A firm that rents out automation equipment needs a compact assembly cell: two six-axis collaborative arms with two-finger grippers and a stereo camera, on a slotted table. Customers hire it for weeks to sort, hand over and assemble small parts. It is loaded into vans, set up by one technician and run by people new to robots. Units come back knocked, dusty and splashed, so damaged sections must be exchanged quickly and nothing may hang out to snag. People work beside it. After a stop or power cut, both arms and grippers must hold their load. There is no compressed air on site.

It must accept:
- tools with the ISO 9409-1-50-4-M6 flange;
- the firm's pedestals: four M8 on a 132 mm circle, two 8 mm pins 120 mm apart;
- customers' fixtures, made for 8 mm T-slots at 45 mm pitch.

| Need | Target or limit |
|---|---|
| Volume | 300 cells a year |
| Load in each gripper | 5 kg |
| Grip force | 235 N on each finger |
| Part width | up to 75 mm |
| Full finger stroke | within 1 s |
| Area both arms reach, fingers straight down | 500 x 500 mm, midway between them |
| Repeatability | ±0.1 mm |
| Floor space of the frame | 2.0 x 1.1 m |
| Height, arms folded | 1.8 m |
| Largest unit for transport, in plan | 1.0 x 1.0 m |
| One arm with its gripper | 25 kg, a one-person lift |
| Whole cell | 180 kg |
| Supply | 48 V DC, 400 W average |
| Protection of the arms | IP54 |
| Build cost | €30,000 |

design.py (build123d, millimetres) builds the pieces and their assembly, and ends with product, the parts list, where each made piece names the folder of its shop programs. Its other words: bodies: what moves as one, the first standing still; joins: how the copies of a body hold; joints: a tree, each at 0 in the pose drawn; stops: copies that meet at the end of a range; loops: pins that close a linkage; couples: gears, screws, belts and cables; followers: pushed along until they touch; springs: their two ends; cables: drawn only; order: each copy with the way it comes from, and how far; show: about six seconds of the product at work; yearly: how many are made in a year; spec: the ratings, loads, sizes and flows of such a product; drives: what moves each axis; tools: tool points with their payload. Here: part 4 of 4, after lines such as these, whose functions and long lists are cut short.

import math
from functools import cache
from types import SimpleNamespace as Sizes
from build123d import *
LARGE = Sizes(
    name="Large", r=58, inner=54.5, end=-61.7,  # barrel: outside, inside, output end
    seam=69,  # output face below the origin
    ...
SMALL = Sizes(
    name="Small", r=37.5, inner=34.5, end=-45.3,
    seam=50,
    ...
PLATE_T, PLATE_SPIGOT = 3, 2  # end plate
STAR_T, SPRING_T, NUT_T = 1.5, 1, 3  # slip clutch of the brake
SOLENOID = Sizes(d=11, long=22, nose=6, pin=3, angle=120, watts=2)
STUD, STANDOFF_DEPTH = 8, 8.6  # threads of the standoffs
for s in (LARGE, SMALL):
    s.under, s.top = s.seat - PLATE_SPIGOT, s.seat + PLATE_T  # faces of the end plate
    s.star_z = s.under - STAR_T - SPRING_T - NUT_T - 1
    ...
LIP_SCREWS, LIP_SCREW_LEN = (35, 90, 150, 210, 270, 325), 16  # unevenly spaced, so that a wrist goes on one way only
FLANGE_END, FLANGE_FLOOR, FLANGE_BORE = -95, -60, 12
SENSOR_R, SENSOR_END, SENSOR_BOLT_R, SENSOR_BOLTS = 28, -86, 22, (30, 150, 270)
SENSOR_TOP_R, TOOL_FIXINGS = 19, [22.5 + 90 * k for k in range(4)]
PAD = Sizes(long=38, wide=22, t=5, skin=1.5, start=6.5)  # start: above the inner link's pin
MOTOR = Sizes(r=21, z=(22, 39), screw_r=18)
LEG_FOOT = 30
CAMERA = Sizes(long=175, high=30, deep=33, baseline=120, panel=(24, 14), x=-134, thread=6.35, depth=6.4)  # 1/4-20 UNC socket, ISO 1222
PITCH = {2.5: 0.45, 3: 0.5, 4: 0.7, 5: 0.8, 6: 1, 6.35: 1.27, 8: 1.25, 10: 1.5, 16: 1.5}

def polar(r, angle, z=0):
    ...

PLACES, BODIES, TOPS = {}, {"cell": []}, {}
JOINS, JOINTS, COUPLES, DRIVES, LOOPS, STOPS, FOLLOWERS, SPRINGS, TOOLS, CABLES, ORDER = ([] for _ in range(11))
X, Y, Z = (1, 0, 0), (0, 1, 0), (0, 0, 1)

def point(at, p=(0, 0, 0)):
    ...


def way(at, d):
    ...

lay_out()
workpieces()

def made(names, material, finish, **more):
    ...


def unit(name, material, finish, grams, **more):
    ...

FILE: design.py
def thread(d, start, end, male=False):
    return {"male": male, "d": d, "pitch": PITCH[d], "from": list(start), "to": list(end)}


def both(*names):
    return [f"{size} {name}" for name in names for size in ("Large", "Small")]


def standard(name):
    kind, _, size = name.rpartition(" ")
    norm = {"Screw": "ISO4762", "Sunk screw": "ISO10642", "Dowel": "ISO2338", "Pin": "ISO2338", "Washer": "ISO7089"}.get(kind)
    if kind == "Standoff":
        long = int(size[3:])
        return unit(f"hexagon standoff {size}, female, with a stud of {STUD}", "brass", "nickel", round(0.17 * long + 0.4, 1), threads=[thread(3, (0, 0, 0), (0, 0, -STUD), True), thread(3, (0, 0, long), (0, 0, long - STANDOFF_DEPTH))])
    if kind == "Reducer screw":  # class 12.9
        return {"bought": f"ISO4762 {size}", "finish": "blackened steel"}
    if name.startswith("Bearing"):
        return {"bought": f"BEARING {name.split()[1]}"}
    return norm and {"bought": f"{norm} {size}", "finish": "stainless steel"}


def joint_units(s, motor, reducer, clutch, preload, grams):
    n, output_threads = s.name, [] if s is LARGE else [thread(3, polar(s.race_r, a, -s.seam), polar(s.race_r - 9, a, -s.seam)) for a in LIP_SCREWS]
    return {
        f"{n} stator": unit(motor, "laminated silicon steel", "steel", grams[0]),
        f"{n} windings": unit(motor, "copper, potted", "copper", grams[1]),
        f"{n} rotor": unit(motor, "steel ring with neodymium magnets", "nickel", grams[2]),
        f"{n} reducer outer ring": unit(reducer, "bearing steel", "grey steel", grams[3]),
        f"{n} reducer output ring": unit(reducer, "bearing steel", "bright steel", grams[4], threads=output_threads),
        f"{n} flexspline": unit(reducer, "alloy steel", "blackened steel", grams[5]),
        f"{n} wave generator": unit(reducer, "bearing steel", "bright steel", grams[6]),
        f"{n} shaft seal": unit("low-friction radial shaft seal {} x {} x {}".format(*s.seal), "rubber NBR", "black rubber", round(s.seal[1] / 12, 1)),
        f"{n} clutch spring": unit(clutch, "spring steel", "blackened steel", round(s.star_d**2 / 300, 1)),
        f"{n} wave washer": unit(preload, "spring steel", "bright steel", 0.6, flexible=True),
        f"{n} clutch nut": unit(f"thin slotted ring nut M{s.star_d} x 1, self-locking", "steel", "zinc steel", s.star_d / 4, threads=[{**thread(6, (0, 0, 0), (0, 0, NUT_T)), "d": s.star_d}]),
        f"{n} motor encoder ring": unit(f"magnetic encoder ring {2 * s.encoder_r:g}, bore {s.ring_d}, incremental", "steel", "blackened steel", grams[7]),
        f"{n} output encoder ring": unit(f"magnetic encoder ring {2 * s.encoder_r:g}, on a slit clamp hub with screw, bore {s.tube_ring_d}, absolute 18 bit", "steel", "blackened steel", grams[8]),
    }


GREY, BLUE, BLACK = "#8a8984 paint", "#23347f plastic", "#1d1d1f anodised"
SOLENOID_NAME = "tubular brake solenoid 11 x 22 with return spring, 48 V 2 W, stroke 3"
GRIP_MOTOR = "flat brushless gear motor 42 x 17 with encoder, plug and cross pin, 24 V 30 W, 0.9 ohm, 650 rpm unloaded, 0.8 N m rated, 1.8 N m peak at 5.5 A"
THRUST_NAME, LOWER_THRUST_NAME = "thrust ball bearing F6-14M, 6 x 14 x 5, 2400 N static", "thrust ball bearing F9-17M, 9 x 17 x 5, 2900 N static"
PIECES = {
    **made(["Large housing", "Wrist housing", "Long wrist housing", "Elbow counterpart"], "aluminium A356", GREY),
    **made(both("cap"), "PC-ABS", BLUE),
    **made(["Foot", "Upper tube", "Upper flare", "Forearm tube", "Forearm flare", "Forearm end", "Flange body", "Tool plate", "Mounting plate", "Tip block", "Heat block", *both("end plate", "wire tube", "seal carrier")], "aluminium 6061-T6", "aluminium"),
    **made(["Wide clamp half", "Narrow clamp half"], "aluminium 7075-T6", "aluminium"),
    **made(["Wide flat ring", "Narrow flat ring", "Wrist flat ring"], "rubber NBR", "black rubber"),
    **made(both("gasket"), "foam", "black rubber"),
    **made(both("wear ring"), "PTFE", "white plastic"),
    **{k: v for s in (LARGE, SMALL) for k, v in made([f"{s.name} rotor shaft"], "alloy steel 42CrMo4", "bright steel", threads=[{**thread(6, (0, 0, s.under), (0, 0, s.star_z + STAR_T), True), "d": s.star_d}]).items()},
    **made(both("brake star"), "spring steel", "blackened steel"),
    **made(both("cover plate"), "aluminium 5052-H32", "aluminium"),
    **made([*both("drive board"), "Gripper board"], "FR4", "green"),
    **made(["Coupling", "Gripper base", "Casing", "Casing cover", "Outer link", "Inner link", "Fingertip"], "aluminium 6061-T6", BLACK),
    **made(["Crank", "Phalanx"], "aluminium 7075-T6", BLACK),
    **made(["Worm"], "alloy steel 42CrMo4", "bright steel"),
    **made(["Sector"], "phosphor bronze", "bronze"),
    **made(["Finger pad"], "silicone", "black rubber"),
    **made(["Palm pad"], "silicone", "light grey plastic"),
    **made(["Connector cover", "Camera bracket"], "PA12", "black plastic"),
    **made(["Plank", "Mounting plank", "Left leg", "Right leg", "Long rail", "Post rail", "Cross rail", "Bearer", "Post"], "aluminium 6063-T6", "aluminium"),
    "Truck chassis": unit("workpiece: model truck on six wheels", "PLA", "grey plastic", 45, prop=True),
    "Truck wheels": unit("workpiece: model truck on six wheels", "PLA", "black plastic", 18, prop=True),
    "Truck cab": unit("workpiece: cab", "PLA", "black plastic", 35, prop=True),
    "Blue box": unit("workpiece: blue load", "PLA", "#26276b plastic", 60, prop=True),
    "Red box": unit("workpiece: red load", "PLA", "#e8402c plastic", 60, prop=True),
    "Parts tray": unit("tray for workpieces, 160 x 105", "PLA", "black plastic", 60, prop=True),
    "Target ball": unit("workpiece: ball on a foot", "PLA", "#f5b512 plastic", 40, prop=True),
    **joint_units(LARGE, "frameless torque motor 85 x 23, bore 51, 48 V, 2.4 N m", "strain wave reducer 25, hat type with crossed roller bearing and clamp flange, 101 to 1, 157 N m peak, 284 momentary",
                  "disc spring 36 x 28.2 x 0.7, free height 1.4, 340 N at 1", "wave spring washer 36.6 x 32.6 x 0.5, free height 2, 150 N at 1", (291, 170, 191, 530, 880, 85, 170, 19, 24)),
    **joint_units(SMALL, "frameless torque motor 50 x 14, bore 26, 48 V, 0.42 N m", "strain wave reducer 14, hat type with crossed roller bearing, 101 to 1, 28 N m peak, 54 momentary",
                  "disc spring 25 x 17.2 x 0.4, free height 1.15, 100 N at 1", "wave spring washer 23.6 x 19.6 x 0.3, free height 1.9, 50 N at 1", (69, 43, 49, 145, 265, 22, 40, 7, 9)),
    "Brake solenoid": unit(SOLENOID_NAME, "steel", "zinc steel", 12, threads=[thread(SOLENOID.nose, (0, 0, 0), (0, 0, -PLATE_T - PLATE_SPIGOT), True)]),
    "Brake pin": unit(SOLENOID_NAME, "hardened steel", "bright steel", 2),
    "Gap pad": unit("soft thermal gap pad 22 x 20 x 1.5, insulating, 3 W/m K", "silicone", "light grey plastic", 2),
    "Encoder reader": unit("magnetic encoder read head, 3.3 V", "plastic", "black plastic", 0.2),
    "Power socket": unit("latching board connector, two keyed 2-pole plugs, 16 A", "PA6", "white plastic", 2),
    "Bus socket": unit("board connector, two keyed 3-pole plugs for bus and stop line, 1 A", "PA6", "green plastic", 1),
    "Motor socket": unit("board connector with keyed, angled 3-pole plug, 16 A", "PA6", "white plastic", 1.5),
    "Brake socket": unit("board connector with keyed 2-pole plug, 1 A", "PA6", "white plastic", 0.3),
    "Arm connector": unit("sealed, keyed M12 hybrid connector, 63 V: 2 poles of 12 A, 3 for signals, earthed shell, M16 panel thread", "brass", "nickel", 22, threads=[thread(16, (0, 0, 0), (0, 0, -12), True)]),
    "Force sensor": unit("six-axis force and torque sensor 56 x 26 with tool interface; reads 50 N and 10 N m about its zeroed load, bears 1000 N and 60 N m", "aluminium", "aluminium", 110,
                         threads=[*[thread(4, polar(SENSOR_TOP_R, a, FLANGE_FLOOR), polar(SENSOR_TOP_R, a, FLANGE_FLOOR - 8)) for a in SENSOR_BOLTS], *[thread(4, polar(SENSOR_BOLT_R, -a, SENSOR_END), polar(SENSOR_BOLT_R, -a, SENSOR_END + 7)) for a in TOOL_FIXINGS]]),
    "Tool seal": unit("sealing ring 61.6 x 65.5 x 2.1", "rubber NBR", "black rubber", 1),
    "Tool connector": unit("circular panel connector M8, 8 poles, 24 V 1.5 A, with keyed flange, flat lead and plug", "brass", "nickel", 5, threads=[{**thread(8, (0, 0, 1.5), (0, 0, 7), True), "pitch": 1}]),
    "Tool plug": unit("angled M8 plug, 8 poles, with coupling nut", "TPU", "black plastic", 6, threads=[{**thread(8, (0, 0, 1.5), (0, 0, 7.6)), "pitch": 1}]),
    "Contact block": unit("spring contact block with locating peg, 4 poles, 2 A", "PBT", "black plastic", 3),
    "Status lamp": unit("light guide 3 x 10.7", "PC", "#2050ff plastic", 0.1),
    "Gripper socket": unit("angled board connector with keyed plug, three poles of 6 A and four for signals", "PA6", "white plastic", 0.6),
    "Cup plug": unit("drawn cup plug 11 x 2.2", "steel", "zinc steel", 0.6),
    "Worm shim": unit("shim ring DIN 988 6 x 12 x 0.5", "spring steel", "bright steel", 0.3),
    "Lower thrust shaft washer": unit(LOWER_THRUST_NAME, "bearing steel", "bright steel", 2.7),
    "Lower thrust housing washer": unit(LOWER_THRUST_NAME, "bearing steel", "bright steel", 1.8),
    "Thrust shaft washer": unit(THRUST_NAME, "bearing steel", "bright steel", 2),
    "Thrust housing washer": unit(THRUST_NAME, "bearing steel", "bright steel", 1.4),
    "Gripper motor": unit(GRIP_MOTOR, "steel", "steel", 130, threads=[thread(3, (0, y, MOTOR.z[1]), (0, y, MOTOR.z[1] - 6.5)) for y in (-MOTOR.screw_r, MOTOR.screw_r)]),
    "Gripper motor shaft": unit(GRIP_MOTOR, "steel", "bright steel", 4),
    "Knuckle spring": unit("torsion spring, wire 1, 5.6 mean diameter, 7.25 coils, wound up 60 degrees to 83 N mm", "spring steel", "steel", 0.9),
    "Levelling foot": unit("levelling foot M10 with lock nut, base 40", "steel", "black plastic", 60, threads=[thread(10, (0, 0, LEG_FOOT), (0, 0, LEG_FOOT + 22), True)]),
    "Angle bracket": unit("die-cast angle bracket 50 x 50 x 40 for M8", "aluminium", "aluminium", 85),
    "Stereo camera": unit("stereo camera 175 x 30 x 33, baseline 120, USB 5 V", "aluminium", "#2a2a2c paint", 166, threads=[thread(CAMERA.thread, (0, 0, 0), (0, 0, CAMERA.depth))]),
    "Camera screw": unit("socket cap screw 1/4-20 UNC x 5/8", "stainless steel", "stainless steel", 6, threads=[thread(CAMERA.thread, (0, 0, 0), (0, 0, -15.9), True)]),
    "Post cap": unit("push-in end cap for a 45 x 45 profile", "PA6", "black plastic", 15),
    "Cable clip": unit("self-adhesive clip for a 4 mm cable", "PA6", "black plastic", 0.6),
    **{name: standard(name) for name in PLACES if standard(name)},
}

# Supply rails and what they feed. Each arm's control box stands apart, with the mains, the fuses and, on the arm's side of its contactors, the
# braking resistor. Its stop buttons cut both the 48 V and the stop line. The arm's metal is earthed through the shell of its connector.
#   48 V, 12 A peak: control box -> arm connector in the foot -> red and black wires -> power socket of each drive board in turn -> tool flange;
#     a suppressor on each large board clamps it under 63 V
#   stop line, 48 V 0.25 A: a contact of its own in the control box -> white cable -> bus sockets. It alone feeds the brakes, and is joined
#     to the bridges nowhere, so that every pin drops whatever the motors generate or the controllers do
#   RS-485 bus: the same way, twisted pair in the white cable -> bus sockets; terminated and biased in the control box, terminated in the force sensor
#   12 V and 3.3 V, 0.3 A: made on each drive board, for gate drivers, controller and encoder readers
#   joint motors: three-phase bridge of their board -> motor socket -> blue, brown and yellow leads
#   brake solenoids, 48 V 2 W: stop line -> brake socket -> black twin lead -> low-side switch of their board, which is off in reset
#   motor and output encoders: one reader soldered under the board, two on it
#   24 V, 1.5 A: force sensor's tool interface -> M8 connector -> plug -> contact block -> gripper board, with its status diode -> socket -> gripper motor;
#     its bridge chops the 5.5 A of a full grip out of 1.2 A from the rail (5.5 A x 5.5 A x 0.9 ohm = 27 W)
#   5 V USB: camera lead, down the post to the cell's computer
product = {
    "name": "Dual collaborative arm workcell",
    "yearly": 300,
    "pieces": PIECES,
    "bodies": BODIES,
    "joins": JOINS,  # the screws of arms and grippers also take thread locker, which is not listed
    "joints": JOINTS,
    "stops": STOPS,
    "loops": LOOPS,
    "couples": COUPLES,
    "followers": FOLLOWERS,
    "springs": SPRINGS,
    "drives": DRIVES,
    "tools": TOOLS,
    "cables": CABLES,
    "order": ORDER,
    "show": [
        {"move": {"left base": -20, "left shoulder": 22, "left elbow": 4, "left wrist 1": 26, "left wrist 3": 40, "right base": 25, "right wrist 3": -60}, "seconds": 1.5},
        {"move": {"left grip": 40}, "seconds": 0.8},
        {"move": {"left base": 25, "left shoulder": 0, "left elbow": -15, "left wrist 1": -15, "left wrist 2": 30, "left wrist 3": 0, "right base": 0, "right shoulder": 8, "right elbow": 0, "right wrist 1": 8, "right wrist 3": 0}, "seconds": 1.5},
        {"move": {"right grip": 40, "left grip": 2}, "seconds": 0.8},
        {"move": {"left base": 0, "left elbow": 0, "left wrist 1": 0, "left wrist 2": 0, "right shoulder": 0, "right elbow": -10, "right wrist 1": -10, "right wrist 2": -30}, "seconds": 1.2},
        {"move": {"right elbow": 0, "right wrist 1": 0, "right wrist 2": 0, "right grip": 2}, "seconds": 0.8},
    ],
    "spec": {
        "grams": 2 * 20600 + 2 * 1000 + 108000,  # two arms and two grippers; tables, plates, post and camera are an estimate
        "volts": 48, "watts": 400,
        "loads": [{"on": "Fingertip-1", "newtons": 235, "way": way(PLACES["Fingertip"][0], Z), "at": point(PLACES["Fingertip"][0], (PAD.long / 2, 0, -PAD.t))}],
        "mates": [["Tool plate-1", "PCD 50"], ["Foot-1", "PCD 132"]],
    },
}
